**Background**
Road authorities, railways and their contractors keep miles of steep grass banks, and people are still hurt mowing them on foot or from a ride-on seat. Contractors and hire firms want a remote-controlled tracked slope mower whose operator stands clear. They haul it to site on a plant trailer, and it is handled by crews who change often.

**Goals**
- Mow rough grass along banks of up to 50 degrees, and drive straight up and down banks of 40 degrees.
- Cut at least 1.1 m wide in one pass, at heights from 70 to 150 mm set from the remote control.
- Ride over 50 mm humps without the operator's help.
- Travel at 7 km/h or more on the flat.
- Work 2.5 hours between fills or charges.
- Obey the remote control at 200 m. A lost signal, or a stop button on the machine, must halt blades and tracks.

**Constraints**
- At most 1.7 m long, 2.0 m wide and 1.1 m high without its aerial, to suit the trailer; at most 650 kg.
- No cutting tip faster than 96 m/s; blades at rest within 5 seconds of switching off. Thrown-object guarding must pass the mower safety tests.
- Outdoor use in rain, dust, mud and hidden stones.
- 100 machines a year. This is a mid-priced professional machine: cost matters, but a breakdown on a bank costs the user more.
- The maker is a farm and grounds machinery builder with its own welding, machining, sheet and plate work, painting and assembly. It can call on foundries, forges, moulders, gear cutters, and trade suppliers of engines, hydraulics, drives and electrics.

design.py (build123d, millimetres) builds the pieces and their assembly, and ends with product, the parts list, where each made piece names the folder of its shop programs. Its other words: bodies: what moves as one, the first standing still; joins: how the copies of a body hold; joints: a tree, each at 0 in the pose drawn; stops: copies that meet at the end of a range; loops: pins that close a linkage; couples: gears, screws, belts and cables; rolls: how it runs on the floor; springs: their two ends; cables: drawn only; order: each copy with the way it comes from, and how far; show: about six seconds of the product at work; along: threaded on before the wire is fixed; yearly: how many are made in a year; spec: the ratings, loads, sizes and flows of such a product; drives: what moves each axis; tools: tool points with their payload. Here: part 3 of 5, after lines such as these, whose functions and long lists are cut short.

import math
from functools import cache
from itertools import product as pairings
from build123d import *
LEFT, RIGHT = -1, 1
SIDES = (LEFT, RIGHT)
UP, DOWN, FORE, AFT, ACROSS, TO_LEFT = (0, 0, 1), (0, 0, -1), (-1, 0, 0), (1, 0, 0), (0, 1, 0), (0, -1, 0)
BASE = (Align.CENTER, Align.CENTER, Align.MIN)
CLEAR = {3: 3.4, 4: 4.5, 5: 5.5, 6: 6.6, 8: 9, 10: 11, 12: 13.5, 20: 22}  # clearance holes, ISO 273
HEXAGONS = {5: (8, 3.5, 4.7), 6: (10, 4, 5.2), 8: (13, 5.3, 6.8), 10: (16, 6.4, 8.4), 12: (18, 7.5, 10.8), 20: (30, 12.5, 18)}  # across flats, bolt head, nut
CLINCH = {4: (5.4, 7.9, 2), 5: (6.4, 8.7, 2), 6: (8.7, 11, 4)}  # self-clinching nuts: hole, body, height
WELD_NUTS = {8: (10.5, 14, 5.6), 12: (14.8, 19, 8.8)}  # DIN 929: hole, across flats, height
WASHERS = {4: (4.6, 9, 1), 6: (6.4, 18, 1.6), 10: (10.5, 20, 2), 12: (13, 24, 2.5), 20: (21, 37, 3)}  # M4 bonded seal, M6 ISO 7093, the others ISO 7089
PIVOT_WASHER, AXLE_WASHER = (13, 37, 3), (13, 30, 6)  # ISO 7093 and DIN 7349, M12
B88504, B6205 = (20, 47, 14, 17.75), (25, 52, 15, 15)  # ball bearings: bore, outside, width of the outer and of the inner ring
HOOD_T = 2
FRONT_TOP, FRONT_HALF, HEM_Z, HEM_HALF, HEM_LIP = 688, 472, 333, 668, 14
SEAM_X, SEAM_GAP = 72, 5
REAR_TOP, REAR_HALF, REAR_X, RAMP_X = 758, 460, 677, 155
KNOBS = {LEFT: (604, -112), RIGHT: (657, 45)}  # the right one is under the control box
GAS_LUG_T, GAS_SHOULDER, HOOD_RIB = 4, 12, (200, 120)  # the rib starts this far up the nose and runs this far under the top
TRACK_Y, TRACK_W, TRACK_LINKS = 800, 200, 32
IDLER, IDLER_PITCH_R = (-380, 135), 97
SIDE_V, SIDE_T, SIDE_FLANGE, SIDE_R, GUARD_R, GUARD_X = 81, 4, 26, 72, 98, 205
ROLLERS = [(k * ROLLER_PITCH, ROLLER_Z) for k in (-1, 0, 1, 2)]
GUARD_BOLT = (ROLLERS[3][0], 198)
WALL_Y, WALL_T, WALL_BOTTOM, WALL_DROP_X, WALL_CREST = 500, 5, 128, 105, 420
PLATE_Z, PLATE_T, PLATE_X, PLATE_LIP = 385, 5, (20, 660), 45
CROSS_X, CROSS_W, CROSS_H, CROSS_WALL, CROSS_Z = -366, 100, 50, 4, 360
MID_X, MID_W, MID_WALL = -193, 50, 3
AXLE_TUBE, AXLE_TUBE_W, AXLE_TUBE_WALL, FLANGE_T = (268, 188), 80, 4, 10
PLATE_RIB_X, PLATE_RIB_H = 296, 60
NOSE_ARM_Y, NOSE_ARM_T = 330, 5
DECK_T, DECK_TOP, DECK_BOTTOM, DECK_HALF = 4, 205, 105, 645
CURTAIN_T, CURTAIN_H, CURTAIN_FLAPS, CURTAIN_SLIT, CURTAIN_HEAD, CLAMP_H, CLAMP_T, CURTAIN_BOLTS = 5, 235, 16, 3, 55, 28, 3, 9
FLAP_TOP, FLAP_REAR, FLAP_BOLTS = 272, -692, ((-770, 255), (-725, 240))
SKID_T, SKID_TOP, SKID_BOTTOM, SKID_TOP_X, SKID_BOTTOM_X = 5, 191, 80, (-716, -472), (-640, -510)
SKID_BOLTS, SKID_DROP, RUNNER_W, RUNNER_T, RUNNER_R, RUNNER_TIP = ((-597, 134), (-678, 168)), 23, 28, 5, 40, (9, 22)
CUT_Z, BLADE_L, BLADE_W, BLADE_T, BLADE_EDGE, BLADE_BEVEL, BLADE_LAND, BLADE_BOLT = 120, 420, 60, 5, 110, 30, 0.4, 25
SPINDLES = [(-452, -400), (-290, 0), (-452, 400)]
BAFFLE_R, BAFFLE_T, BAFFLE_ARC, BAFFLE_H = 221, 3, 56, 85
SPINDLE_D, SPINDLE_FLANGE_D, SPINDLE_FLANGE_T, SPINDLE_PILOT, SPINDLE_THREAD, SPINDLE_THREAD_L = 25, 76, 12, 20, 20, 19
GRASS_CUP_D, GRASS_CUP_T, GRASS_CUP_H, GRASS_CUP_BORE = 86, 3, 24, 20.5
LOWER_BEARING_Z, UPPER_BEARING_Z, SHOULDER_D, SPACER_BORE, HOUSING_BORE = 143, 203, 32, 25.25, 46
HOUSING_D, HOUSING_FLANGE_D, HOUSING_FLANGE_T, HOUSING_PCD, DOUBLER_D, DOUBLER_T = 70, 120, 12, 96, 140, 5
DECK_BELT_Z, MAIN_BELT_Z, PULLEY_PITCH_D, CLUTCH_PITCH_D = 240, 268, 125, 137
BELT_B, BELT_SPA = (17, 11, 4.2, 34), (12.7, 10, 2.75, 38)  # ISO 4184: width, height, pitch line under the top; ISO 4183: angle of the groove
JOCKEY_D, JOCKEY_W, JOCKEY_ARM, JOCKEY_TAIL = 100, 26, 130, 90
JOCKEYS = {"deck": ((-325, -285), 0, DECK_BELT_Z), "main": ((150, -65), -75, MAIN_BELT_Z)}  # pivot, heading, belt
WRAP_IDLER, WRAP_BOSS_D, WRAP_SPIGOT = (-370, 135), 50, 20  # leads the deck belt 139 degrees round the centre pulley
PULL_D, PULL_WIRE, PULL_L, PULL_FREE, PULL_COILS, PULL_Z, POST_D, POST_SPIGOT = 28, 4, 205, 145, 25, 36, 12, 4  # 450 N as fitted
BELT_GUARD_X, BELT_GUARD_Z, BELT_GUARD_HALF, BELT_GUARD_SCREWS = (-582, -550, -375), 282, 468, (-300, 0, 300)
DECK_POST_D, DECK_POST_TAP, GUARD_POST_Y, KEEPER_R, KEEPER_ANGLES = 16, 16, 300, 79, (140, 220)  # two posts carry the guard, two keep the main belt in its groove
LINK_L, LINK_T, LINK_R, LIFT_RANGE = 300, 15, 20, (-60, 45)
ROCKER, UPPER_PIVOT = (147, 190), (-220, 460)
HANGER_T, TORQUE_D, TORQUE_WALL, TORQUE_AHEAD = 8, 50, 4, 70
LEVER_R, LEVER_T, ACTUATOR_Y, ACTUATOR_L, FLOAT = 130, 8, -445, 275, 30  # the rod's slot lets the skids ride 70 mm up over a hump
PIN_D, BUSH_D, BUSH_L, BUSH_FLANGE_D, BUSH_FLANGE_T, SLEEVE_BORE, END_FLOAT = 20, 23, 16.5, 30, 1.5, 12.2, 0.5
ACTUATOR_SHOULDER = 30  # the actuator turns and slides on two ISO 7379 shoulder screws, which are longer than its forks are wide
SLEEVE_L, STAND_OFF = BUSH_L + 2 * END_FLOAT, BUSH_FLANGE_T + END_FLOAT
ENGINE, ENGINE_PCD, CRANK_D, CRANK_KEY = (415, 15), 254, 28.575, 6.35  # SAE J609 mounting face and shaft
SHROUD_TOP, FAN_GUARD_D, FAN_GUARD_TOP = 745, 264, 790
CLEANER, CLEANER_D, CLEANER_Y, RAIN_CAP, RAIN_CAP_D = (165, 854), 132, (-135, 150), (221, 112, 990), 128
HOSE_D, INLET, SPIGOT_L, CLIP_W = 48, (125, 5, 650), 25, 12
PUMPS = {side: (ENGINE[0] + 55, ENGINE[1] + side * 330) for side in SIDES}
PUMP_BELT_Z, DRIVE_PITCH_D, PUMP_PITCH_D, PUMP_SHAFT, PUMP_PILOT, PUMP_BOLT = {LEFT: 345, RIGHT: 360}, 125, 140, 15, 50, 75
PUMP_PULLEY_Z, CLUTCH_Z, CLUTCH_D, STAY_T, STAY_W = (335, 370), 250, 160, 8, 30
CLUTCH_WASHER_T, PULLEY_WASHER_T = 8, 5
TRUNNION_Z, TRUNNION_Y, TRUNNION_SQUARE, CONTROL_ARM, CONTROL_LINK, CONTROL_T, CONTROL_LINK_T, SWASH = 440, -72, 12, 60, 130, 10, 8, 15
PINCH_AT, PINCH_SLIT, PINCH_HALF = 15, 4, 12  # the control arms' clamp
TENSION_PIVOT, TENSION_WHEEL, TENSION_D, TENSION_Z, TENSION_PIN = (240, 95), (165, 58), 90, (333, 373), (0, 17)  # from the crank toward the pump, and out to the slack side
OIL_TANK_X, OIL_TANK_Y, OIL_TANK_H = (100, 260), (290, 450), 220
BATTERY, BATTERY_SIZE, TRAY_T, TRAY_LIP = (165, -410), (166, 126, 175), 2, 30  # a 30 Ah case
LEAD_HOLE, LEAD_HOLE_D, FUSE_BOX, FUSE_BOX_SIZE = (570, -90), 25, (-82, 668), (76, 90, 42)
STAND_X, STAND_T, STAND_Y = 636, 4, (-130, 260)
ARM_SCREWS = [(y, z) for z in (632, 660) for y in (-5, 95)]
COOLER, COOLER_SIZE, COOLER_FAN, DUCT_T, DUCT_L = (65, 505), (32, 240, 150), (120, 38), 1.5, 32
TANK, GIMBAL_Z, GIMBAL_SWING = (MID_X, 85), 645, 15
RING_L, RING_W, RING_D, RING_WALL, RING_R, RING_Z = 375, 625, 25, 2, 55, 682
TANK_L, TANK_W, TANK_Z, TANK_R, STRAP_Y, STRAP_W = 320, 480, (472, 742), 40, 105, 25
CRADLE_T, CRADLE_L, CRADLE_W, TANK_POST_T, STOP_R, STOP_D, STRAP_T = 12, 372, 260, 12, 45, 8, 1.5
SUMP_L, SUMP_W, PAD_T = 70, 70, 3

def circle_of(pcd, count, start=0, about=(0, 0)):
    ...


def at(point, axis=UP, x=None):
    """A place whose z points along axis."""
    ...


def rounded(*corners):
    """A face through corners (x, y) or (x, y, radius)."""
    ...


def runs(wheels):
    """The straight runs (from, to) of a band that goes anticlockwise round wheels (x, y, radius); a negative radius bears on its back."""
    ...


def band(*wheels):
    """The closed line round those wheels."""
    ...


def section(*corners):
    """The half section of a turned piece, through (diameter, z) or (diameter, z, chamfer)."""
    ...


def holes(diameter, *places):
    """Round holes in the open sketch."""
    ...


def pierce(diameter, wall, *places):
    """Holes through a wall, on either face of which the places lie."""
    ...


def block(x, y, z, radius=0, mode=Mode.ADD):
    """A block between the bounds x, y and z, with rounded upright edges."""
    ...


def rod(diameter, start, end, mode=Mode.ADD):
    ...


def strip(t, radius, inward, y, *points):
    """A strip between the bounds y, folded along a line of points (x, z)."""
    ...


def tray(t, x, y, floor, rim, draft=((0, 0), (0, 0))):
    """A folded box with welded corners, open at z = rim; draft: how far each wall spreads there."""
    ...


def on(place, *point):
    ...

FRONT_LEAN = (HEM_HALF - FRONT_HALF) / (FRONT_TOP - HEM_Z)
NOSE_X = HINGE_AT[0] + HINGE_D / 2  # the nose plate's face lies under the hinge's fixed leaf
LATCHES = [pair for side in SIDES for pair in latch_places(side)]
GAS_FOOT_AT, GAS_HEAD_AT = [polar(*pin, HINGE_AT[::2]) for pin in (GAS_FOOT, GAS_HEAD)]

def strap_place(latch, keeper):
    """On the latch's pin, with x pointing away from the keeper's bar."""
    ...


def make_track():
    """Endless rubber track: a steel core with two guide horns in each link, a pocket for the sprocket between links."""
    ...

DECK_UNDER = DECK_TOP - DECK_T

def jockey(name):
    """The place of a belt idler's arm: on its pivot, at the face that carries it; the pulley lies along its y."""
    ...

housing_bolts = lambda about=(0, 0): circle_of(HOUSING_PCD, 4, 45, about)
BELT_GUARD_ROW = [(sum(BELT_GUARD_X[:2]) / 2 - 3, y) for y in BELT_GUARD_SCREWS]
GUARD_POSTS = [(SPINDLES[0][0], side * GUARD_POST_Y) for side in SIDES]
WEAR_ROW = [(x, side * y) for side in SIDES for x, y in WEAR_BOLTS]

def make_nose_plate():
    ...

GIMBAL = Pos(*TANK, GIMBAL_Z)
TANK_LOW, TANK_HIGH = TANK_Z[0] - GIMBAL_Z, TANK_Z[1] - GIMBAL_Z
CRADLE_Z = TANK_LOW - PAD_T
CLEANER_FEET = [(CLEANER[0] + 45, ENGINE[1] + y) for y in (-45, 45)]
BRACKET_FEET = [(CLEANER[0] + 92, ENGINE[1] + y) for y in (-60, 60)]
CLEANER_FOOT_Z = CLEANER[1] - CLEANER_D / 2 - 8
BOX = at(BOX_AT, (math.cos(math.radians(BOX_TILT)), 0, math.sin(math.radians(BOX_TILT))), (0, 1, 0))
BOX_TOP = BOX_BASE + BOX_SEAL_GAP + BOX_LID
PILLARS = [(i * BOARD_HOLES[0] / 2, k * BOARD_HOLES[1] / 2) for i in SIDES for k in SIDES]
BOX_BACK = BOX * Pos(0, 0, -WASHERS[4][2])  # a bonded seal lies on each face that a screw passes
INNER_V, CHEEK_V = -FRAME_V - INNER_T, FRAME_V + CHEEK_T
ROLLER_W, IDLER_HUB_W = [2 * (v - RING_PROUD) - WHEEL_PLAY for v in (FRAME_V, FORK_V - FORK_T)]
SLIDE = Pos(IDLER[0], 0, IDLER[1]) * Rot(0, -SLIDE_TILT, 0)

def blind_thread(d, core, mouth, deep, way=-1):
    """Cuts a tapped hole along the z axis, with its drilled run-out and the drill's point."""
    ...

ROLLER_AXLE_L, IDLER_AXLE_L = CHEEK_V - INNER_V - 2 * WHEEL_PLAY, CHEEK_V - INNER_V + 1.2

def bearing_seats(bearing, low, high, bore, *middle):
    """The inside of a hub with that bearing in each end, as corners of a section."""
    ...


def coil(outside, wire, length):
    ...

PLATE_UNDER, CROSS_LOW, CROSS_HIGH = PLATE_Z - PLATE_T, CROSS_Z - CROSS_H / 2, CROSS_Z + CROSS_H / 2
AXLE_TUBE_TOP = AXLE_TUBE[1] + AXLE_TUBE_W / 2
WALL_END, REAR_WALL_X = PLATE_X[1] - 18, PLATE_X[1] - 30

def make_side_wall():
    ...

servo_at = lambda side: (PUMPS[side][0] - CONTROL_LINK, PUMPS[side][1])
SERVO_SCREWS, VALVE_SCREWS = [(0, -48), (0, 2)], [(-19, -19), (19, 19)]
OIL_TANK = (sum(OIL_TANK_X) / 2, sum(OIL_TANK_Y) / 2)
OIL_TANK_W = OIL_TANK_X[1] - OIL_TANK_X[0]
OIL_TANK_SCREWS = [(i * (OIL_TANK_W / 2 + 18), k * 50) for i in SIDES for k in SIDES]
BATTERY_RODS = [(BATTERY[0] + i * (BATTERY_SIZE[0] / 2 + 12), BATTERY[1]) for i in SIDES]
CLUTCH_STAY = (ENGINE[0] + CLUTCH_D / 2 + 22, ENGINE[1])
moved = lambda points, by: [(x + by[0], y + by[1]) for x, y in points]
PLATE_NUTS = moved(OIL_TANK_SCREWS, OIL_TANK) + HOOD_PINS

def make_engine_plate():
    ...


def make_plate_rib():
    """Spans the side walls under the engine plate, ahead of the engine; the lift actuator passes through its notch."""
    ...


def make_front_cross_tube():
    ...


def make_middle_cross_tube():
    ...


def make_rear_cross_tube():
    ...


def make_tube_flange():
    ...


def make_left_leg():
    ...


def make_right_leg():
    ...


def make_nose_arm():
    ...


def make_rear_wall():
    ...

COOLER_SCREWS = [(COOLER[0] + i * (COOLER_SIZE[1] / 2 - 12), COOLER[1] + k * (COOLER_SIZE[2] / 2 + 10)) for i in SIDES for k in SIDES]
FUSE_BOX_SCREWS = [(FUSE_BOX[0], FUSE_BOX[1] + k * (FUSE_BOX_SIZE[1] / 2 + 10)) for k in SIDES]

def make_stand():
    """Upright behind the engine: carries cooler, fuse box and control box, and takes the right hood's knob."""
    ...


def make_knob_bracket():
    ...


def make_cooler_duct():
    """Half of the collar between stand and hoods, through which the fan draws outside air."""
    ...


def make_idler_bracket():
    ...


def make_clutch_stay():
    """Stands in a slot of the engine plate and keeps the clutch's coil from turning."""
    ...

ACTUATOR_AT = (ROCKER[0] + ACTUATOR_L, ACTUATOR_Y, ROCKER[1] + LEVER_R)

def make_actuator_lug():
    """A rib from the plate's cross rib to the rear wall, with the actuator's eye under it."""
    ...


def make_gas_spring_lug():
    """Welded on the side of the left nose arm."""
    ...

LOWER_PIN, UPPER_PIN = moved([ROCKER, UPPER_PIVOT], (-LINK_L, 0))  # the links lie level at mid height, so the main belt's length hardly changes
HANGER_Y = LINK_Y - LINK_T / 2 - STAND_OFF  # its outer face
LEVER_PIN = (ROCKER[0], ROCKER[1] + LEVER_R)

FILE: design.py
def make_pivot_bush():
    tip = BUSH_FLANGE_T - BUSH_L
    with BuildPart() as bush:
        revolve(section((PIN_D, BUSH_FLANGE_T, 0.3), (BUSH_FLANGE_D, BUSH_FLANGE_T), (BUSH_FLANGE_D, 0), (BUSH_D, 0), (BUSH_D, tip + 0.8),
                        (BUSH_D - 1.6 * math.tan(math.pi / 6), tip), (PIN_D, tip)), Axis.Z)
        fillet(bush.edges().filter_by(GeomType.CIRCLE).group_by(Axis.Z)[-1].sort_by(SortBy.RADIUS)[-1], 0.2)
    return bush.part


def make_lift_actuator():
    """Screw actuator about its rear pin: forked eye, gearbox, tube, and the motor under it."""
    with BuildPart() as case:
        block((-22, 14), (-14, 14), (-14, 14))
        block((-67, -22), (-26, 26), (-72, 24), 6)
        rod(38, (-67, 0, 0), (FLOAT + 50 - ACTUATOR_L, 0, 0))
        rod(46, (-67, 0, -46), (-160, 0, -46))
        rod(25.1, (-67, 0, 0), (-ACTUATOR_L, 0, 0), Mode.SUBTRACT)
        block((-21, 15), (-LEVER_T / 2 - 0.2, LEVER_T / 2 + 0.2), (-15, 15), mode=Mode.SUBTRACT)
        rod(10.2, (0, -15, 0), (0, 15, 0), Mode.SUBTRACT)
    return case.part


def make_lift_actuator_rod():
    """The deck's weight holds the lever's pin at the front end of the slot."""
    with BuildPart() as ram:
        rod(25, (ACTUATOR_L - 92, 0, 0), (FLOAT + 20, 0, 0))
        block((-15, FLOAT + 26), (-14, 14), (-13, 13))
        block((-16, FLOAT + 20), (-LEVER_T / 2 - 0.2, LEVER_T / 2 + 0.2), (-15, 15), mode=Mode.SUBTRACT)
        with BuildSketch(Plane.XZ):
            with Locations((FLOAT / 2, 0)):
                SlotCenterToCenter(FLOAT, 10.2)
        extrude(amount=15, both=True, mode=Mode.SUBTRACT)
    return ram.part


GIMBAL_LUG_TOP = RING_Z - GIMBAL_Z - RING_D / 2


def make_gimbal_lug():
    """Hangs under the ring; x is upright, z runs along the pivot from the face that carries it."""
    with BuildPart() as lug:
        with BuildSketch(Plane.XY.offset(STAND_OFF)):
            add(rounded((GIMBAL_LUG_TOP, -26), (GIMBAL_LUG_TOP, 26), (-STOP_R - 16, 16, 12), (-STOP_R - 16, -16, 12)))
            holes(BUSH_D, (0, 0))
            holes(STOP_D, (-STOP_R, 0))
        extrude(amount=LINK_T)
    return lug.part


def gimbal_plate(drop, foot):
    """Carries a pivot and the curved slot that ends its swing; it stands on a foot drop below."""
    with BuildPart() as plate:
        with BuildSketch():
            add(rounded((20, -17, 14), (20, 17, 14), (-STOP_R - 22, 36, 30), (-drop, foot / 2), (-drop, -foot / 2), (-STOP_R - 22, -36, 30)))
            holes(12, (0, 0))
            SlotArc(CenterArc((0, 0), STOP_R, 180 - GIMBAL_SWING + 0.5, 2 * GIMBAL_SWING - 1), STOP_D + 0.8, mode=Mode.SUBTRACT)
        extrude(amount=-TANK_POST_T)
    return plate.part


def make_tank_post():
    return gimbal_plate(GIMBAL_Z - CROSS_HIGH, MID_W)


def make_cradle_end():
    return gimbal_plate(-CRADLE_Z, 110)


STRAP_SCREWS = [(i * (CRADLE_L / 2 - 11), k * STRAP_Y) for k in SIDES for i in SIDES]


def make_cradle_floor():
    """Thick, as it is the keel that levels the tank."""
    with BuildPart() as floor:
        with BuildSketch():
            RectangleRounded(CRADLE_L, CRADLE_W, 10)
            RectangleRounded(SUMP_L + 1, SUMP_W + 1, 20, mode=Mode.SUBTRACT)
            holes(6, *STRAP_SCREWS)
        extrude(amount=-CRADLE_T)
    return floor.part


def make_tank_pad():
    with BuildPart() as pad:
        Box(TANK_L - 2 * TANK_R, STRAP_W + 15, PAD_T, align=BASE)
    return pad.part


def make_tank_strap():
    x, y, low, foot = TANK_L / 2, (-STRAP_W / 2, STRAP_W / 2), TANK_LOW + 20, CRADLE_L / 2
    with BuildPart() as strap:
        add(strip(STRAP_T, TANK_R, AFT, y, (x, low), (x, TANK_HIGH), (-x, TANK_HIGH), (-x, low)))
        for side in SIDES:
            add(strip(STRAP_T, STRAP_T, (side, 0, 0), y, (side * x, low + 10), (side * x, CRADLE_Z), (side * foot, CRADLE_Z)))
        pierce(CLEAR[6], STRAP_T, *[(x, 0, CRADLE_Z) for x, _ in STRAP_SCREWS[:2]])
    return strap.part


# ---------------------------------------------------------------- spindles, pulleys and belts

FLANGE_Z = CUT_Z + BLADE_T + GRASS_CUP_T
BEARING_TOP = UPPER_BEARING_Z + B6205[2]
PULLEY_W = MAIN_BELT_Z - DECK_BELT_Z
PULLEY_Z = DECK_BELT_Z - PULLEY_W / 2
BLADE_BOLTS = [(side * BLADE_BOLT, 0) for side in SIDES]
SPINDLE_KEY, PUMP_KEY = (8, 7, 20, 4), (5, 5, 25, 3)  # DIN 6885: width, height, length, depth in the shaft
SPINDLE_KEY_Z = PULLEY_Z + 12
pulley_top = lambda grooves: PULLEY_Z + grooves * PULLEY_W


def key_seat(key, diameter, z):
    with Locations(at((diameter / 2 - key[3], 0, z), AFT, UP)):
        add(parallel_key(key), mode=Mode.SUBTRACT)


def spindle(grooves):
    shoulder, tip, top = FLANGE_Z + SPINDLE_FLANGE_T, pulley_top(grooves) - 3 + SPINDLE_THREAD_L, pulley_top(grooves) - 3
    with BuildPart() as shaft:
        revolve(section((0, CUT_Z + 1), (SPINDLE_PILOT, CUT_Z + 1, 0.5), (SPINDLE_PILOT, FLANGE_Z), (SPINDLE_FLANGE_D, FLANGE_Z, 0.5), (SPINDLE_FLANGE_D, shoulder, 0.5),
                        (SHOULDER_D, shoulder), (SHOULDER_D, LOWER_BEARING_Z),
                        (SPINDLE_D, LOWER_BEARING_Z), (SPINDLE_D, top, 0.5), (SPINDLE_THREAD, top), (SPINDLE_THREAD, tip, 1.2), (0, tip)), Axis.Z)
        pierce(10, SPINDLE_FLANGE_T, *[(x, y, FLANGE_Z) for x, y in BLADE_BOLTS])
        key_seat(SPINDLE_KEY, SPINDLE_D, SPINDLE_KEY_Z)
    return shaft.part


def make_outer_spindle():
    return spindle(1)


def make_centre_spindle():
    return spindle(2)


def make_spindle_housing():
    flange = DECK_UNDER - HOUSING_FLANGE_T
    with BuildPart() as housing:
        revolve(section((HOUSING_D, LOWER_BEARING_Z, 1), (HOUSING_D, flange), (HOUSING_FLANGE_D, flange, 1), (HOUSING_FLANGE_D, DECK_UNDER, 0.5), (HOUSING_D, DECK_UNDER),
                        (HOUSING_D, BEARING_TOP, 1),
                        *bearing_seats(B6205, LOWER_BEARING_Z, BEARING_TOP, HOUSING_BORE)), Axis.Z)
        pierce(10, HOUSING_FLANGE_T, *[(x, y, flange) for x, y in housing_bolts()])
    return housing.part


def make_spindle_doubler():
    with BuildPart() as ring:
        with BuildSketch():
            Circle(DOUBLER_D / 2)
            holes(HOUSING_D + 1, (0, 0))
            holes(CLEAR[10], *housing_bolts())
        extrude(amount=DOUBLER_T)
    return ring.part


def spacer(length):
    with BuildPart() as tube:
        revolve(section((SPACER_BORE, 0), (SHOULDER_D, 0), (SHOULDER_D, length), (SPACER_BORE, length)), Axis.Z)
    return tube.part


def make_bearing_spacer():
    return spacer(UPPER_BEARING_Z - LOWER_BEARING_Z - B6205[2])


def make_pulley_spacer():
    return spacer(PULLEY_Z - BEARING_TOP)


def make_grass_cup():
    bore = GRASS_CUP_D - 2 * GRASS_CUP_T
    with BuildPart() as cup:
        revolve(section((GRASS_CUP_BORE, 0), (GRASS_CUP_D, 0, 1), (GRASS_CUP_D, GRASS_CUP_H), (bore, GRASS_CUP_H), (bore, GRASS_CUP_T),
                        (GRASS_CUP_BORE, GRASS_CUP_T)), Axis.Z)
        pierce(CLEAR[10], GRASS_CUP_T, *BLADE_BOLTS)
    return cup.part


def make_mower_blade(sharp=True):
    """Turns clockwise seen from above; the leading edge of each end is ground from the top."""
    with BuildPart() as blade:
        with BuildSketch():
            Rectangle(BLADE_L, BLADE_W)
            Circle(BLADE_L / 2, mode=Mode.INTERSECT)
            holes(SPINDLE_PILOT + 0.2, (0, 0))
            holes(CLEAR[10], *BLADE_BOLTS)
        extrude(amount=BLADE_T)
        for turn in (0, 180) if sharp else ():
            with BuildSketch(Plane(Rot(0, 0, turn) * Plane.YZ.offset(BLADE_L / 2 - BLADE_EDGE).location)):
                Polygon((-BLADE_W / 2, BLADE_LAND), (-BLADE_W / 2 + BLADE_T / math.tan(math.radians(BLADE_BEVEL)), BLADE_T + BLADE_LAND),
                        (-BLADE_W / 2, BLADE_T + BLADE_LAND), align=None)
            extrude(amount=BLADE_EDGE + 1, mode=Mode.SUBTRACT)
    return blade.part


def make_baffle():
    with BuildPart() as baffle:
        revolve(Rot(0, 0, -BAFFLE_ARC / 2) * section((2 * BAFFLE_R, 0), (2 * (BAFFLE_R + BAFFLE_T), 0), (2 * (BAFFLE_R + BAFFLE_T), -BAFFLE_H),
                                                     (2 * BAFFLE_R, -BAFFLE_H)), Axis.Z, BAFFLE_ARC)
    return baffle.part


def make_belt_guard():
    foot, wall, end = BELT_GUARD_X
    with BuildPart() as guard:
        add(strip(HOOD_T, HOOD_T, UP, (-BELT_GUARD_HALF, BELT_GUARD_HALF), (foot, DECK_TOP), (wall, DECK_TOP), (wall, BELT_GUARD_Z - HOOD_T),
                  (end, BELT_GUARD_Z - HOOD_T)))
        pierce(CLEAR[6], HOOD_T, *[(x, y, DECK_TOP) for x, y in BELT_GUARD_ROW])
        pierce(CLEAR[8], HOOD_T, *[(x, y, BELT_GUARD_Z) for x, y in GUARD_POSTS])
    return guard.part


DECK_POST_L = BELT_GUARD_Z - HOOD_T - DECK_TOP


def make_deck_post():
    with BuildPart() as post:
        revolve(section((0, 0), (DECK_POST_D, 0, 0.5), (DECK_POST_D, DECK_POST_L, 0.5), (0, DECK_POST_L)), Axis.Z)
        blind_thread(8, 6.8, DECK_POST_L, DECK_POST_TAP)
        blind_thread(8, 6.8, 0, DECK_POST_TAP, 1)
    return post.part


taper_of = lambda belt: math.tan(math.radians(belt[3] / 2))


def vee(belt, pitch_d, z):
    """The corners of a groove at height z."""
    width, high, sunk, _ = belt
    rim, deep = pitch_d + 2 * sunk, high + 4
    floor = width / 2 - deep * taper_of(belt)
    return [(rim, z - width / 2), (rim - 2 * deep, z - floor), (rim - 2 * deep, z + floor), (rim, z + width / 2)]


def keyway(width, top, z):
    block((0, top), (-width / 2, width / 2), z, mode=Mode.SUBTRACT)


SPINDLE_KEYWAY, PUMP_KEYWAY, CRANK_KEYWAY = SPINDLE_D / 2 + 3.3, PUMP_SHAFT / 2 + 2.3, CRANK_D / 2 + 3.1


def spindle_pulley(grooves):
    rim, high, bore = PULLEY_PITCH_D + 2 * BELT_B[2], grooves * PULLEY_W, SPINDLE_D + 0.03
    with BuildPart() as pulley:
        revolve(section((bore, 0, 0.5), (rim, 0, 1), *[corner for k in range(grooves) for corner in vee(BELT_B, PULLEY_PITCH_D, (k + 0.5) * PULLEY_W)], (rim, high, 1),
                        (bore, high, 0.5)), Axis.Z)
        keyway(SPINDLE_KEY[0], SPINDLE_KEYWAY, (0, high))
    return pulley.part


def make_outer_pulley():
    return spindle_pulley(1)


def make_centre_pulley():
    return spindle_pulley(2)


PUMP_PULLEY_W = PUMP_PULLEY_Z[1] - PUMP_PULLEY_Z[0]


def make_crank_pulley():
    rim, bore = DRIVE_PITCH_D + 2 * BELT_SPA[2], CRANK_D + 0.025
    with BuildPart() as pulley:
        revolve(section((bore, 0, 0.5), (rim, 0, 1), *[corner for z in PUMP_BELT_Z.values() for corner in vee(BELT_SPA, DRIVE_PITCH_D, z - PUMP_PULLEY_Z[0])],
                        (rim, PUMP_PULLEY_W, 1), (bore, PUMP_PULLEY_W, 0.5)), Axis.Z)
        keyway(CRANK_KEY, CRANK_KEYWAY, (0, PUMP_PULLEY_W))
    return pulley.part


def make_pump_pulley():
    """Hub up on the left pump, hub down on the right."""
    rim, bore, groove = PUMP_PITCH_D + 2 * BELT_SPA[2], PUMP_SHAFT + 0.03, PUMP_BELT_Z[LEFT] - PUMP_PULLEY_Z[0]
    with BuildPart() as pulley:
        revolve(section((bore, 0, 0.5), (rim, 0, 1), *vee(BELT_SPA, PUMP_PITCH_D, groove), (rim, 2 * groove, 1), (36, 2 * groove), (36, PUMP_PULLEY_W, 1),
                        (bore, PUMP_PULLEY_W, 0.5)), Axis.Z)
        keyway(PUMP_KEY[0], PUMP_KEYWAY, (0, PUMP_PULLEY_W))
    return pulley.part


def end_washer(diameter, thickness, screw):
    """Holds a hub on the end of its shaft."""
    with BuildPart() as washer:
        with BuildSketch():
            Circle(diameter / 2)
            holes(CLEAR[screw], (0, 0))
        extrude(amount=thickness)
    return washer.part


def make_clutch_washer():
    return end_washer(44, CLUTCH_WASHER_T, 12)


def make_pulley_washer():
    return end_washer(28, PULLEY_WASHER_T, 6)


def v_belt(belt, *wheels):
    width, high, sunk, _ = belt
    inner = width / 2 - high * taper_of(belt)
    start, end = runs(list(wheels))[0]
    way = (end - start).normalized()
    with BuildPart() as loop:
        with BuildSketch(Plane(start, (way.Y, -way.X, 0), way)):
            add(rounded((sunk, -width / 2), (sunk, width / 2), (sunk - high, inner), (sunk - high, -inner)))
        sweep(path=band(*wheels))
    return loop.part


def jockey_wheel(name):
    return (*on(jockey(name), 0, JOCKEY_ARM, 0)[:2], -JOCKEY_D / 2 - BELT_B[2])


def make_deck_belt():
    left, centre, right = [(*spindle, PULLEY_PITCH_D / 2) for spindle in SPINDLES]
    return v_belt(BELT_B, centre, (*WRAP_IDLER, jockey_wheel("deck")[2]), right, left, jockey_wheel("deck"))


def make_main_belt():
    return v_belt(BELT_B, (*ENGINE, CLUTCH_PITCH_D / 2), (*SPINDLES[1], PULLEY_PITCH_D / 2), jockey_wheel("main"))


PUMP_REACH = math.dist(ENGINE, PUMPS[RIGHT])


def make_pump_belt():
    return v_belt(BELT_SPA, (0, 0, DRIVE_PITCH_D / 2), (PUMP_REACH, 0, PUMP_PITCH_D / 2), (*TENSION_WHEEL, -TENSION_D / 2 - BELT_SPA[2]))


TENSION_ARM = tuple(Vector(TENSION_WHEEL) - Vector(TENSION_PIVOT))[:2]


def make_pump_tensioner():
    """Holds the spring; a pin in the engine plate takes its torque. z is as on the machine."""
    low = TENSION_Z[0]
    with BuildPart() as housing:
        revolve(section((20.1, low), (50, low), (50, PLATE_UNDER, 1), (10, PLATE_UNDER), (10, PLATE_UNDER - 20), (0, PLATE_UNDER - 20), (0, low + 22), (20.1, low + 22)), Axis.Z)
        rod(5.8, (*TENSION_PIN, PLATE_UNDER), (*TENSION_PIN, PLATE_Z - 1))
    return housing.part

def make_pump_tensioner_arm():
    low, high = TENSION_Z
    with BuildPart() as arm:
        extrude(Pos(0, 0, low - 9) * Face(band((0, 0, 25), (*TENSION_ARM, 16))), 8.9, dir=UP)
        rod(20, (0, 0, low - 1), (0, 0, low + 21.9))
        rod(17, (*TENSION_ARM, low - 1), (*TENSION_ARM, high))
        rod(26, (*TENSION_ARM, high - 3.9), (*TENSION_ARM, high))
    return arm.part


def make_pump_tensioner_roller():
    low, high = TENSION_Z
    with BuildPart() as roller:
        revolve(section((17.1, low), (TENSION_D, low, 1), (TENSION_D, high, 1), (TENSION_D - 10, high), (TENSION_D - 10, high - 4), (17.1, high - 4)), Axis.Z)
    return roller.part


ARM_LOW = PIVOT_WASHER[2] + STAND_OFF
ARM_HIGH = ARM_LOW + LINK_T
JOCKEY_Z = DECK_BELT_Z - DECK_TOP
JOCKEY_HUB_TOP = JOCKEY_Z + JOCKEY_W / 2 + 1


def make_idler_arm():
    with BuildPart() as arm:
        with BuildSketch(Plane.XY.offset(ARM_LOW)):
            add(rounded((-LINK_R, -LINK_R, LINK_R), (JOCKEY_TAIL + 14, -14, 12), (JOCKEY_TAIL + 14, 14, 12), (LINK_R, LINK_R, 15), (17, JOCKEY_ARM + 17, 15),
                        (-17, JOCKEY_ARM + 17, 15)))
            holes(BUSH_D, (0, 0))
            holes(12, (0, JOCKEY_ARM))
            holes(8, (JOCKEY_TAIL, 0))
        extrude(amount=LINK_T)
    return arm.part


def spring_post(high):
    """Welded in by its spigot; the spring's hook lies in the groove."""
    groove = PULL_WIRE / 2 + 0.2
    with BuildPart() as post:
        revolve(section((0, -POST_SPIGOT), (7.9, -POST_SPIGOT, 0.5), (7.9, 0), (POST_D, 0), (POST_D, high - groove), (8, high - groove), (8, high + groove), (POST_D, high + groove),
                        (POST_D, high + 6, 1), (0, high + 6)), Axis.Z)
    return post.part


def make_long_spring_post():
    return spring_post(PULL_Z)


def make_short_spring_post():
    return spring_post(PULL_Z - ARM_HIGH)


def make_belt_spring():
    return coil(PULL_D, PULL_WIRE, PULL_L)


def make_idler_boss():
    """Carries the deck belt's fixed idler at the height of the sprung one."""
    with BuildPart() as boss:
        revolve(section((12, -DECK_T), (WRAP_SPIGOT, -DECK_T, 0.5), (WRAP_SPIGOT, 0), (WRAP_BOSS_D, 0), (WRAP_BOSS_D, ARM_HIGH, 1), (12, ARM_HIGH)), Axis.Z)
    return boss.part


def make_belt_idler():
    low, high = JOCKEY_Z - JOCKEY_W / 2, JOCKEY_Z + JOCKEY_W / 2
    with BuildPart() as wheel:
        revolve(section((22.1, low + 6), (JOCKEY_D - 6, low + 6), (JOCKEY_D - 6, low), (JOCKEY_D + 12, low), (JOCKEY_D + 12, low + 2), (JOCKEY_D, low + 2),
                        (JOCKEY_D, high - 2), (JOCKEY_D + 12, high - 2),
                        (JOCKEY_D + 12, high), (JOCKEY_D - 6, high), (JOCKEY_D - 6, high - 6), (22.1, high - 6)), Axis.Z)
    return wheel.part


def make_belt_idler_hub():
    low, high = JOCKEY_Z - JOCKEY_W / 2 + 5.6, JOCKEY_Z + JOCKEY_W / 2 - 5.6
    with BuildPart() as hub:
        revolve(section((12.1, ARM_HIGH), (26, ARM_HIGH), (26, low), (22, low), (22, high), (26, high), (26, JOCKEY_HUB_TOP), (12.1, JOCKEY_HUB_TOP)), Axis.Z)
    return hub.part


def make_crankshaft():
    """The shaft as sold, with its square key; z as on the machine."""
    with BuildPart() as crank:
        revolve(section((12, CLUTCH_Z + 2), (CRANK_D, CLUTCH_Z + 2, 1), (CRANK_D, PUMP_PULLEY_Z[1]), (45, PUMP_PULLEY_Z[1]), (45, PLATE_Z + 239.9), (0, PLATE_Z + 239.9),
                        (0, CLUTCH_Z + 36), (12, CLUTCH_Z + 36)), Axis.Z)
        block((10, CRANK_KEYWAY - 0.2), (-CRANK_KEY / 2, CRANK_KEY / 2), (CLUTCH_Z + 10, PUMP_PULLEY_Z[1] - 3))
    return crank.part


COIL_Z = (306, 332)


def make_clutch_rotor():
    rim, bore, top = CLUTCH_PITCH_D + 2 * BELT_B[2], CRANK_D + 0.05, PUMP_PULLEY_Z[0]
    with BuildPart() as rotor:
        revolve(section((bore, CLUTCH_Z), (50, CLUTCH_Z), (50, MAIN_BELT_Z - 12), (rim, MAIN_BELT_Z - 12), *vee(BELT_B, CLUTCH_PITCH_D, MAIN_BELT_Z),
                        (rim, MAIN_BELT_Z + 12), (90, MAIN_BELT_Z + 12), (90, COIL_Z[0] - 20),
                        (CLUTCH_D, COIL_Z[0] - 20, 2), (CLUTCH_D, COIL_Z[0] - 0.2), (50, COIL_Z[0] - 0.2), (50, COIL_Z[1] + 0.2), (56, COIL_Z[1] + 0.2), (56, top),
                        (bore, top)), Axis.Z)
        keyway(CRANK_KEY, CRANK_KEYWAY, (CLUTCH_Z, top))
    return rotor.part


def make_clutch_coil():
    reach = CLUTCH_STAY[0] - ENGINE[0]
    with BuildPart() as field:
        revolve(section((50.1, COIL_Z[0]), (CLUTCH_D - 8, COIL_Z[0]), (CLUTCH_D - 8, COIL_Z[1], 3), (50.1, COIL_Z[1])), Axis.Z)
        block((60, reach + 16), (-26, 26), (COIL_Z[1] - 12, COIL_Z[1] - 4), 8)
        block((reach - STAY_T / 2 - 1.5, reach + STAY_T / 2 + 1.5), (-STAY_W / 2 - 1.5, STAY_W / 2 + 1.5), COIL_Z, mode=Mode.SUBTRACT)  # the stay must not bind the coil's bearing
    return field.part


# ---------------------------------------------------------------- hydraulics and electrics; z = 0 is the engine plate

AXIS_Z = TRUNNION_Z - PLATE_Z
PUMP_PORTS = [(78, y, 118) for y in (-22, 22)] + [(-39, y, 160) for y in (-30, 30)]  # two lines, case drain, suction
PUMP_TOP, VALVE_H, VALVE_PORT, VALVE_TOP = 152, 30, (0, 38, 15), (0, 0, 72)
PUMP_KEY_Z = sum(PUMP_PULLEY_Z) / 2 - PLATE_Z


def make_pump():
    """Variable axial piston pump with its charge pump on top, and on that a face for the brake valve."""
    with BuildPart() as pump:
        extrude(Face(band((PUMP_BOLT, 0, 15), (0, 0, 48), (-PUMP_BOLT, 0, 15), (0, 0, 48))), 14, dir=UP)
        block((-50, 50), (-52, 52), (14, 100), 16)
        block((-52, 52), (-46, 46), (100, 138), 6)
        block((-27, 27), (-27, 27), (138, PUMP_TOP), 4)
        for x, y in VALVE_SCREWS:
            rod(6, (x, y, PUMP_TOP - 14), (x, y, PUMP_TOP), Mode.SUBTRACT)
        rod(PUMP_PILOT, (0, 0, 0), (0, 0, -PLATE_T))
        rod(34, (0, -50, AXIS_Z), (0, TRUNNION_Y + 8, AXIS_Z))
        for port in PUMP_PORTS[:2]:
            rod(24, (0, *port[1:]), port)
        for port in PUMP_PORTS[2:4]:
            rod(18, (*port[:2], 120), port)
        rod(20.1, (0, 0, -PLATE_T), (0, 0, 90), Mode.SUBTRACT)
        rod(16.1, (0, -20, AXIS_Z), (0, TRUNNION_Y, AXIS_Z), Mode.SUBTRACT)
        pierce(10, 14, *[(side * PUMP_BOLT, 0) for side in SIDES])
    return pump.part


def make_pump_shaft():
    low, high = PUMP_PULLEY_Z[0] - PLATE_Z + 1, PUMP_PULLEY_Z[1] - PLATE_Z
    with BuildPart() as shaft:
        revolve(section((6, low), (PUMP_SHAFT, low, 0.5), (PUMP_SHAFT, high), (20, high), (20, 89.9), (0, 89.9), (0, low + 16), (6, low + 16)), Axis.Z)
        block((5, PUMP_KEYWAY - 0.3), (-PUMP_KEY[0] / 2, PUMP_KEY[0] / 2), (PUMP_KEY_Z - PUMP_KEY[2] / 2, PUMP_KEY_Z + PUMP_KEY[2] / 2))  # its key
    return shaft.part


def make_control_shaft():
    """Trunnion of a swashplate, or a servo's shaft: z = 0 is the shoulder for the arm, which sits on a square."""
    with BuildPart() as shaft:
        rod(16, (0, 0, TRUNNION_Y + 20.1), (0, 0, 0))
        block(*[(-TRUNNION_SQUARE / 2, TRUNNION_SQUARE / 2)] * 2, (0, CONTROL_T + 1), 1.5)
    return shaft.part


def make_servo():
    with BuildPart() as servo:
        block((-35, 35), (TRUNNION_Y + 10, 16), (0, AXIS_Z + 32), 8)
        rod(44, (0, -8, AXIS_Z + 32), (0, -8, AXIS_Z + 92))  # motor
        rod(16.1, (0, -20, AXIS_Z), (0, TRUNNION_Y, AXIS_Z), Mode.SUBTRACT)
        for x, y in SERVO_SCREWS:
            rod(6, (x, y, 0), (x, y, 14), Mode.SUBTRACT)
    return servo.part


def make_control_arm(drilled=True):
    """Slit, and drawn tight on its square by a pinch screw, so that neutral has no play."""
    tail, ear = -PINCH_AT - 8, PINCH_SLIT / 2
    with BuildPart() as arm:
        with BuildSketch():
            add(Face(band((0, 0, PINCH_HALF), (CONTROL_ARM, 0, 10))))
            add(rounded((tail, -PINCH_HALF, 2), (0, -PINCH_HALF), (0, PINCH_HALF), (tail, PINCH_HALF, 2)))
            RectangleRounded(TRUNNION_SQUARE + 0.1, TRUNNION_SQUARE + 0.1, 1, mode=Mode.SUBTRACT)
            Rectangle(-tail, PINCH_SLIT, align=(Align.MAX, Align.CENTER), mode=Mode.SUBTRACT)
            holes(6, (CONTROL_ARM, 0))
        extrude(amount=CONTROL_T)
        for side, d in ((RIGHT, CLEAR[5]), (LEFT, 5)) if drilled else ():
            rod(d, (-PINCH_AT, side * ear, CONTROL_T / 2), (-PINCH_AT, side * PINCH_HALF, CONTROL_T / 2), Mode.SUBTRACT)
    return arm.part


def make_control_link():
    with BuildPart() as link:
        with BuildSketch(Plane.XY.offset(1)):
            with Locations((0, CONTROL_LINK / 2)):
                SlotCenterToCenter(CONTROL_LINK, 22, rotation=90)
            holes(8.1, (0, 0), (0, CONTROL_LINK))
        extrude(amount=CONTROL_LINK_T)
    return link.part


OIL_PLATE_T, OIL_WALL = 6, 3
OIL_FILTER, OIL_BREATHER, OIL_RETURN = (25, -22), (-42, 0), (35, 50)
DIP_D, DIP_BORE, DIP_L = 14, 12, 170  # the return's dip tube
FILTER_SCREWS = moved([(0, -38), (0, 38)], OIL_FILTER)


def make_oil_tank_shell():
    with BuildPart() as shell:
        with BuildSketch():
            RectangleRounded(OIL_TANK_W, OIL_TANK_W, 2 * OIL_WALL)
            RectangleRounded(OIL_TANK_W - 2 * OIL_WALL, OIL_TANK_W - 2 * OIL_WALL, OIL_WALL, mode=Mode.SUBTRACT)
        extrude(amount=OIL_TANK_H)
    return shell.part


def make_oil_tank_floor():
    with BuildPart() as floor:
        with BuildSketch():
            RectangleRounded(OIL_TANK_W + 64, OIL_TANK_W + 12, 10)
            holes(CLEAR[8], *OIL_TANK_SCREWS)
        extrude(amount=OIL_PLATE_T)
    return floor.part


def make_oil_tank_lid():
    with BuildPart() as lid:
        with BuildSketch():
            RectangleRounded(OIL_TANK_W + 10, OIL_TANK_W + 10, 10)
            holes(50.5, OIL_FILTER)
            holes(6, *FILTER_SCREWS)
            holes(20, OIL_BREATHER)
            holes(16, OIL_RETURN)
        extrude(amount=OIL_PLATE_T)
    return lid.part


FILTER_PORTS = [(48, y, 24) for y in (-12, 12)]


def make_oil_filter():
    """Tank-top suction filter: bowl in the oil, head with an outlet for each pump."""
    with BuildPart() as head:
        revolve(section((0, -170), (50, -170, 4), (50, 0), (58, 0), (58, 52, 4), (0, 52)), Axis.Z)
        extrude(Face(band((0, 38, 9), (0, 0, 31), (0, -38, 9), (0, 0, 31))), 6, dir=UP)
        for port in FILTER_PORTS:
            rod(18, (0, *port[1:]), port)
        pierce(CLEAR[6], 6, (0, -38), (0, 38))
    return head.part


def make_oil_breather():
    with BuildPart() as cap:
        revolve(section((0, -12), (20, -12), (20, 0), (30, 0), (30, 10), (46, 10), (46, 34, 4), (0, 34)), Axis.Z)
    return cap.part


def make_return_elbow():
    """Its dip tube lets the oil in deep under the surface, so that it draws no air."""
    with BuildPart() as elbow:
        revolve(section((0, -10), (DIP_BORE, -10), (DIP_BORE, -DIP_L), (DIP_D, -DIP_L), (DIP_D, -10), (16, -10), (16, 0), (22, 0), (22, 32, 2), (0, 32)), Axis.Z)
        rod(16, (0, 0, 20), (26, 0, 20))
    return elbow.part


COOLER_PORTS = [(side * (COOLER_SIZE[1] / 2 + 14), y, COOLER_SIZE[0] / 2) for side, y in ((1, 0), (1, 45), (-1, 0))]  # from each pump, and to the tank


def make_oil_cooler():
    """z stands off the stand toward the engine; x is across the machine."""
    deep, wide, high = COOLER_SIZE
    with BuildPart() as cooler:
        block((-wide / 2, wide / 2), (-high / 2, high / 2), (0, deep))
        with Locations((0, 0, deep / 2)):
            with GridLocations(0, 14, 1, 10):
                Box(wide - 50, 6, deep, mode=Mode.SUBTRACT)  # air ways
        fan, thick = COOLER_FAN
        block((-fan / 2, fan / 2), (-fan / 2, fan / 2), (deep, deep + thick), 6)
        revolve(section((48, deep), (fan - 4, deep), (fan - 4, deep + thick), (48, deep + thick)), Axis.Z, mode=Mode.SUBTRACT)
        with Locations((0, 0, deep + thick - 2)):
            with PolarLocations(0, 2, 45, 180):
                Box(fan, 4, 2, align=BASE)
        for d in range(60, fan - 4, 14):
            revolve(section((d - 2, deep + thick - 2), (d + 2, deep + thick - 2), (d + 2, deep + thick), (d - 2, deep + thick)), Axis.Z)  # the fan's guard
        for side in SIDES:
            x = side * (wide / 2 - 12)
            block((x - 10, x + 10), (-high / 2 - 19, high / 2 + 19), (0, 3), 4)
        for x, y, z in COOLER_PORTS:
            rod(16, (x - math.copysign(20, x), y, z), (x, y, z))
        pierce(CLEAR[6], 3, *moved(COOLER_SCREWS, (-COOLER[0], -COOLER[1])))
    return cooler.part


def make_brake_valve():
    """Flanged on its pump: lets that pump's charge pressure into that side's brake, or lets it out into the pump's case."""
    with BuildPart() as valve:
        block((-26, 26), (-26, 26), (0, VALVE_H), 3)
        rod(32, (0, 0, VALVE_H), VALVE_TOP)  # coil
        rod(12, (0, 0, VALVE_PORT[2]), VALVE_PORT)
        pierce(CLEAR[6], VALVE_H, *VALVE_SCREWS)
    return valve.part


BATTERY_POSTS = [(side * 62, 42, BATTERY_SIZE[2] + 14) for side in SIDES]


def make_battery():
    long, wide, high = BATTERY_SIZE
    with BuildPart() as battery:
        block((-long / 2, long / 2), (-wide / 2, wide / 2), (0, high), 6)
        for post in BATTERY_POSTS:
            rod(16, (*post[:2], high), post)
    return battery.part


def make_terminal_boot():
    """Stretched over the battery's plus post and its lug."""
    with BuildPart() as boot:
        revolve(section((15.4, -14), (26, -14), (26, 4, 3), (12, 8), (12, 16), (8, 16), (8, 0), (15.4, 0)), Axis.Z)
    return boot.part


def make_battery_tray():
    x, y = [size / 2 + 2 * TRAY_T for size in BATTERY_SIZE[:2]]
    with BuildPart() as pan:
        add(tray(TRAY_T, (-x, x), (-y, y), 0, TRAY_LIP))
    return pan.part


def make_grommet():
    with BuildPart() as grommet:
        revolve(section((19, 2, 0.5), (28, 2, 0.8), (28, 0), (LEAD_HOLE_D, 0), (LEAD_HOLE_D, -PLATE_T), (28, -PLATE_T), (28, -PLATE_T - 2, 0.8),
                        (19, -PLATE_T - 2, 0.5)), Axis.Z)
    return grommet.part


def make_battery_bar():
    with BuildPart() as bar:
        with BuildSketch():
            SlotOverall(BATTERY_SIZE[0] + 52, 28)
            holes(CLEAR[6], *moved(BATTERY_RODS, (-BATTERY[0], -BATTERY[1])))
        extrude(amount=WALL_T)
    return bar.part


def make_fuse_box():
    """Sealed box of fuses, relays and terminals, with its lid and the isolator's knob; z stands off the stand."""
    wide, high, deep = FUSE_BOX_SIZE
    with BuildPart() as box:
        block((-wide / 2, wide / 2), (-high / 2, high / 2), (0, deep), 6)
        block((-10, 10), (-high / 2 - 19, high / 2 + 19), (0, 3), 4)
        block((5 - wide / 2, 12), (-10, high / 2 - 5), (deep, deep + 4), 4)  # lid over the blade fuses
        rod(24, (-18, -27, deep), (-18, -27, deep + 8))
        pierce(CLEAR[6], 3, *moved(FUSE_BOX_SCREWS, (-FUSE_BOX[0], -FUSE_BOX[1])))
    return box.part


def make_cleaner_bracket():
    y = (ENGINE[1] - 75, ENGINE[1] + 75)
    with BuildPart() as bracket:
        add(strip(STAND_T, STAND_T, UP, y, (BRACKET_FEET[0][0] + 13, SHROUD_TOP), (BRACKET_FEET[0][0] - 22, SHROUD_TOP),
                  (BRACKET_FEET[0][0] - 22, CLEANER_FOOT_Z - STAND_T), (CLEANER[0] + 8, CLEANER_FOOT_Z - STAND_T)))
        pierce(CLEAR[8], STAND_T, *[(x, y, SHROUD_TOP) for x, y in BRACKET_FEET], *[(x, y, CLEANER_FOOT_Z) for x, y in CLEANER_FEET])
    return bracket.part


# ---------------------------------------------------------------- standard parts

def hexagon(flats, z):
    extrude(Pos(0, 0, z[0]) * rounded(*circle_of(flats / math.cos(math.pi / 6), 6)), z[1] - z[0], dir=UP)


@cache
def hex_bolt(d, length):
    flats, high = HEXAGONS[d][:2]
    with BuildPart() as bolt:
        hexagon(flats, (0, high))
        revolve(section((0, 0), (2 * flats, 0), (flats * 1.16, high - 0.05 * flats), (flats, high), (0, high)), Axis.Z, mode=Mode.INTERSECT)
        revolve(section((0, 0), (d, 0), (d, -length, 0.6), (0, -length)), Axis.Z)
    return bolt.part


@cache
def nut(d, flats, high, collar=0):
    with BuildPart() as hexagonal:
        hexagon(flats, (0, high))
        if collar:
            rod(0.9 * flats, (0, 0, high), (0, 0, high + collar))
        rod(d, (0, 0, 0), (0, 0, high + collar), Mode.SUBTRACT)
    return hexagonal.part


def hex_nut(d):
    return nut(d, HEXAGONS[d][0], HEXAGONS[d][2])


def lock_nut(d):
    return nut(d, HEXAGONS[d][0], HEXAGONS[d][2], 0.3 * d)


def clinch_nut(d):
    shank, body, high = CLINCH[d]
    with BuildPart() as insert:
        revolve(section((d, -0.9), (shank, -0.9), (shank, 0), (body, 0), (body, high), (d, high)), Axis.Z)
    return insert.part


def weld_nut(d):
    hole, flats, high = WELD_NUTS[d]
    with BuildPart() as welded:
        hexagon(flats, (0, high))
        rod(hole - 0.2, (0, 0, 0), (0, 0, -0.1 * d))
        rod(d, (0, 0, -0.1 * d), (0, 0, high), Mode.SUBTRACT)
    return welded.part


@cache
def ring(bore, outside, high):
    with BuildPart() as washer:
        revolve(section((bore, 0), (outside, 0), (outside, high), (bore, high)), Axis.Z)
    return washer.part


@cache
def round_screw(d, length, head, high, socket, shoulder=None):
    """Pan, button or cap screw; shoulder: (diameter, length) between head and thread, whose end is then z = 0."""
    neck, lift = shoulder or (d, 0)
    with BuildPart() as screw:
        revolve(section((0, -length), (d, -length, 0.4), (d, 0), *([(neck, 0), (neck, lift)] if shoulder else []), (head, lift),
                        (head, lift + high, min(0.1 * head, high / 2)), (0, lift + high)), Axis.Z)
        with BuildSketch(Plane.XY.offset(lift + high)):
            RegularPolygon(socket / 2, 6, major_radius=False)
        extrude(amount=-0.55 * high, mode=Mode.SUBTRACT)
    return screw.part


@cache
def stud(d, length):
    with BuildPart() as bar:
        revolve(section((0, 0), (d, 0), (d, -length, 0.6), (0, -length)), Axis.Z)
    return bar.part


def spring_pin(d, length):
    with BuildPart() as pin:
        revolve(section((d - 3, 0), (d, 0, 0.8), (d, length, 0.8), (d - 3, length)), Axis.Z)
        block((0, d), (-0.4, 0.4), (0, length), mode=Mode.SUBTRACT)
    return pin.part


@cache
def bearing_ring(bearing, outer):
    bore, outside, width, inner = bearing
    race = bore + 8.6
    with BuildPart() as part:
        add(ring(race + 0.1, outside, width) if outer else Pos(0, 0, (width - inner) / 2) * ring(bore, race, inner))
    return part.part


@cache
def parallel_key(key):
    with BuildPart() as feather:
        with BuildSketch():
            SlotOverall(key[2], key[0])
        extrude(amount=key[1])
    return feather.part


# ---------------------------------------------------------------- places

FLIP = Rot(180, 0, 0)
behind = lambda thickness: Pos(0, 0, -thickness) * FLIP
SIDE_NAMES = {LEFT: "left", RIGHT: "right"}
UNDER = lambda x, y, gap=0: at((x, y, PLATE_UNDER - gap), DOWN)
ON_PLATE = lambda x, y, gap=0: Pos(x, y, PLATE_Z + gap)
ON_STAND = lambda y, z, gap=0: at((STAND_X - gap, y, z), FORE, (0, -1, 0))


def outward(side, point, v):
    """On an axis of a track unit, with z pointing out of the machine."""
    return at((point[0], side * (TRACK_Y + v), point[1]), (0, side, 0))


def both_tracks(points, v, turn=Pos()):
    return [outward(side, point, v) * turn for side in SIDES for point in points]


def track_plates(*offsets, x=0, z=0):
    return [Pos(x, side * (TRACK_Y + v), z) for side in SIDES for v in offsets]


def on_slides(along, *offsets):
    return [Pos(0, side * (TRACK_Y + v), 0) * SLIDE * Pos(along, 0, 0) for side in SIDES for v in offsets]


def along_tensioners(along, way=AFT):
    return [place * at((0, 0, 0), way) for place in on_slides(along, 0)]


WHEELS = [(roller, ROLLER_W) for roller in ROLLERS] + [(IDLER, IDLER_HUB_W)]
WHEEL_BEARINGS = [outward(side, point, v) for side in SIDES for point, wide in WHEELS for v in (-wide / 2, wide / 2 - B88504[2])]
AXLE_SEATS = [outward(side, point, CHEEK_V) for side in SIDES for point in (ROLLERS[0], ROLLERS[2])]
IDLER_SEATS = [outward(side, IDLER, INNER_V + IDLER_AXLE_L) for side in SIDES]
COVER_SEATS = [outward(side, point, SIDE_V + plies * SIDE_T) for side in SIDES for point, plies in ((ROLLERS[1], 1), (ROLLERS[3], 2), (GUARD_BOLT, 2))]
ON_WASHER, ON_PIVOT_WASHER, ON_LARGE_WASHER = [Pos(0, 0, washer[2]) for washer in (WASHERS[12], PIVOT_WASHER, WASHERS[6])]

# Bushed pivots: the place on the face that carries it, the thickness between that and its nut, the carrier's body and the bush's
PIVOTS = [pivot for side in SIDES for link in [SIDE_NAMES[side] + " upper link"] for pivot in (
    (at((ROCKER[0], side * WALL_Y, ROCKER[1]), (0, -side, 0)), WALL_T, "frame", "rocker"),
    (at((LOWER_PIN[0], side * HANGER_Y, LOWER_PIN[1]), (0, side, 0)), HANGER_T, "deck", "rocker"),
    (at((UPPER_PIVOT[0], side * WALL_Y, UPPER_PIVOT[1]), (0, -side, 0)), WALL_T, "frame", link),
    (at((UPPER_PIN[0], side * HANGER_Y, UPPER_PIN[1]), (0, side, 0)), HANGER_T, "deck", link))]
PIVOTS += [(jockey("deck") * ON_PIVOT_WASHER, DECK_T + PIVOT_WASHER[2], "deck", "deck idler arm"),
           (jockey("main") * ON_PIVOT_WASHER, WALL_T + PIVOT_WASHER[2], "frame", "main idler arm")]
LUG_OFF = LINK_T / 2 + STAND_OFF
PITCH_PIVOTS = [GIMBAL * at((0, side * (RING_W / 2 + LUG_OFF), 0), (0, -side, 0), UP) for side in SIDES]
ROLL_PIVOTS = [GIMBAL * at((side * (RING_L / 2 - LUG_OFF), 0, 0), (side, 0, 0), UP) for side in SIDES]
PIVOTS += [(place, 0, "frame", "gimbal ring") for place in PITCH_PIVOTS] + [(place, 0, "fuel tank", "gimbal ring") for place in ROLL_PIVOTS]
PIVOT_HEAD = Pos(0, 0, SLEEVE_L) * ON_PIVOT_WASHER

BLADE_TURNS = (25, 115, 65)
SPINDLE_AT = [Pos(*spindle) * Rot(0, 0, turn) for spindle, turn in zip(SPINDLES, BLADE_TURNS)]
SPINDLE_TOPS = [place * Pos(0, 0, pulley_top(grooves)) for place, grooves in zip(SPINDLE_AT, (1, 2, 1))]
JOCKEY_AT = [jockey(name) for name in JOCKEYS]
BELT_IDLERS = [place * Pos(0, JOCKEY_ARM) for place in JOCKEY_AT] + [Pos(*WRAP_IDLER, DECK_TOP)]
ACTUATOR_PINS = [Pos(ACTUATOR_AT), Pos(LEVER_PIN[0], ACTUATOR_Y, LEVER_PIN[1])]
PIN_SEATS = [pin * at((0, -ACTUATOR_SHOULDER / 2, 0), ACROSS) for pin in ACTUATOR_PINS]  # each nut draws up on its screw's shoulder
control_place = lambda x, y: at((x, y + TRUNNION_Y, TRUNNION_Z), (0, -1, 0), UP)
TRUNNIONS, HORNS = [control_place(*PUMPS[side]) for side in SIDES], [control_place(*servo_at(side)) for side in SIDES]
VALVES = [ON_PLATE(*PUMPS[side], PUMP_TOP) * Rot(0, 0, turn) for side, turn in zip(SIDES, (180, 0))]
OIL_LID = ON_PLATE(*OIL_TANK, OIL_PLATE_T + OIL_TANK_H)
OIL_TOP = OIL_LID * Pos(0, 0, OIL_PLATE_T)
LID = BOX * Pos(0, 0, BOX_TOP)
SKID_Y = DECK_HALF + SKID_T
on_skids = lambda k: [at((SKID_BOLTS[k][0], side * SKID_Y, SKID_BOLTS[k][1]), (0, side, 0)) for side in SIDES]
FLAP_SEATS = [at((x, side * DECK_HALF, z), (0, side, 0)) for side in SIDES for x, z in FLAP_BOLTS]
WEAR_SEATS = [Pos(*bolt, DECK_TOP) for bolt in WEAR_ROW]
DECK_WASHERS = [seat * behind(DECK_T + CURTAIN_T) for seat in FLAP_SEATS] + [seat * behind(SKID_T + DECK_T) for seat in on_skids(1)]
GAS_LUG_Y = (NOSE_ARM_T + GAS_LUG_T) / 2 - NOSE_ARM_Y
GAS_Y = GAS_LUG_Y + (GAS_LUG_T + GAS_SHOULDER) / 2
GAS_PINS = [Vector(x, GAS_Y, z) for x, z in (GAS_FOOT_AT, GAS_HEAD_AT)]  # on the frame, on the hood
GAS_WAY = (GAS_PINS[1] - GAS_PINS[0]).normalized()
CLIPS = [at((CLEANER[0], CLEANER_Y[1], CLEANER[1]), ACROSS), at(INLET, UP, FORE)]
STRAP_PLACES = [strap_place(*pair) for pair in LATCHES]
GUARD_SEATS = [Pos(*screw, DECK_TOP) for screw in BELT_GUARD_ROW]
STRAP_SEATS = [GIMBAL * Pos(*screw, CRADLE_Z) for screw in STRAP_SCREWS]
STAND_SEATS = [ON_STAND(*screw) for screw in COOLER_SCREWS + FUSE_BOX_SCREWS]
ARM_SEATS = [ON_STAND(*screw) * FLIP for screw in ARM_SCREWS]
SERVO_SEATS = [UNDER(*screw) for side in SIDES for screw in moved(SERVO_SCREWS, servo_at(side))]
BOX_SEATS, LID_SEATS = [BOX_BACK * Pos(*pillar, -STAND_T) * FLIP for pillar in PILLARS], [LID * Pos(*pillar) for pillar in PILLARS]
FRONT_FOOT_X, BATTERY_TOP = -45, TRAY_T + BATTERY_SIZE[2]
trim_place = lambda side: at((SEAM_X, side * (FRONT_HALF + HEM_HALF) / 2, (FRONT_TOP + HEM_Z) / 2), (0, side, FRONT_LEAN))

if __name__ == "__main__":
    def copies(piece, places):
        return [place * piece for place in places]

    bonded_seal, m6_washer, m10_washer, m12_washer, m20_washer = [ring(*sizes) for sizes in WASHERS.values()]
    pivot_washer, control_shaft = ring(*PIVOT_WASHER), make_control_shaft()

    assembly = Compound(children=[
        Pos() * make_engine_plate(),  # Engine plate-1
        *copies(make_side_wall(), [Pos(0, side * (WALL_Y + WALL_T / 2), 0) for side in SIDES]),  # Side wall
        Pos(CROSS_X, 0, CROSS_Z) * make_front_cross_tube(),  # Front cross tube-1
        Pos(MID_X, 0, CROSS_Z) * make_middle_cross_tube(),  # Middle cross tube-1
        Pos(AXLE_TUBE[0], 0, AXLE_TUBE[1]) * make_rear_cross_tube(),  # Rear cross tube-1
        *copies(make_tube_flange(), track_plates(INNER_V - FLANGE_T / 2)),  # Tube flange
        Pos() * make_left_leg(),  # Left leg-1
        Pos() * make_right_leg(),  # Right leg-1
        *copies(make_nose_arm(), [Pos(0, side * NOSE_ARM_Y, 0) for side in SIDES]),  # Nose arm
        Pos(NOSE_X, 0, 0) * make_nose_plate(),  # Nose plate-1
        Pos(REAR_WALL_X, 0, 0) * make_rear_wall(),  # Rear wall-1
        Pos(PLATE_RIB_X, 0, 0) * make_plate_rib(),  # Plate rib-1
        Pos() * make_stand(),  # Stand-1
        Pos() * make_knob_bracket(),  # Knob bracket-1
        *copies(make_cooler_duct(), [ON_STAND(*COOLER) * behind(STAND_T) * Rot(0, 0, turn) for turn in (0, 180)]),  # Cooler duct
        Pos(0, 0, AXLE_TUBE_TOP) * make_idler_bracket(),  # Idler bracket-1
        Pos(*CLUTCH_STAY, PLATE_UNDER) * make_clutch_stay(),  # Clutch stay-1
        Pos(ACTUATOR_AT) * make_actuator_lug(),  # Actuator lug-1
        *copies(make_tank_post(), PITCH_PIVOTS),  # Tank post
        Pos(GAS_FOOT_AT[0], GAS_LUG_Y, GAS_FOOT_AT[1]) * make_gas_spring_lug(),  # Gas spring lug-1
        *copies(weld_nut(8), [UNDER(*place) for place in PLATE_NUTS] + [Pos(*KNOBS[side], REAR_TOP) * behind(HOOD_T + STAND_T) for side in SIDES]),  # Weld nut

        *copies(make_track(), track_plates(0)),  # Rubber track
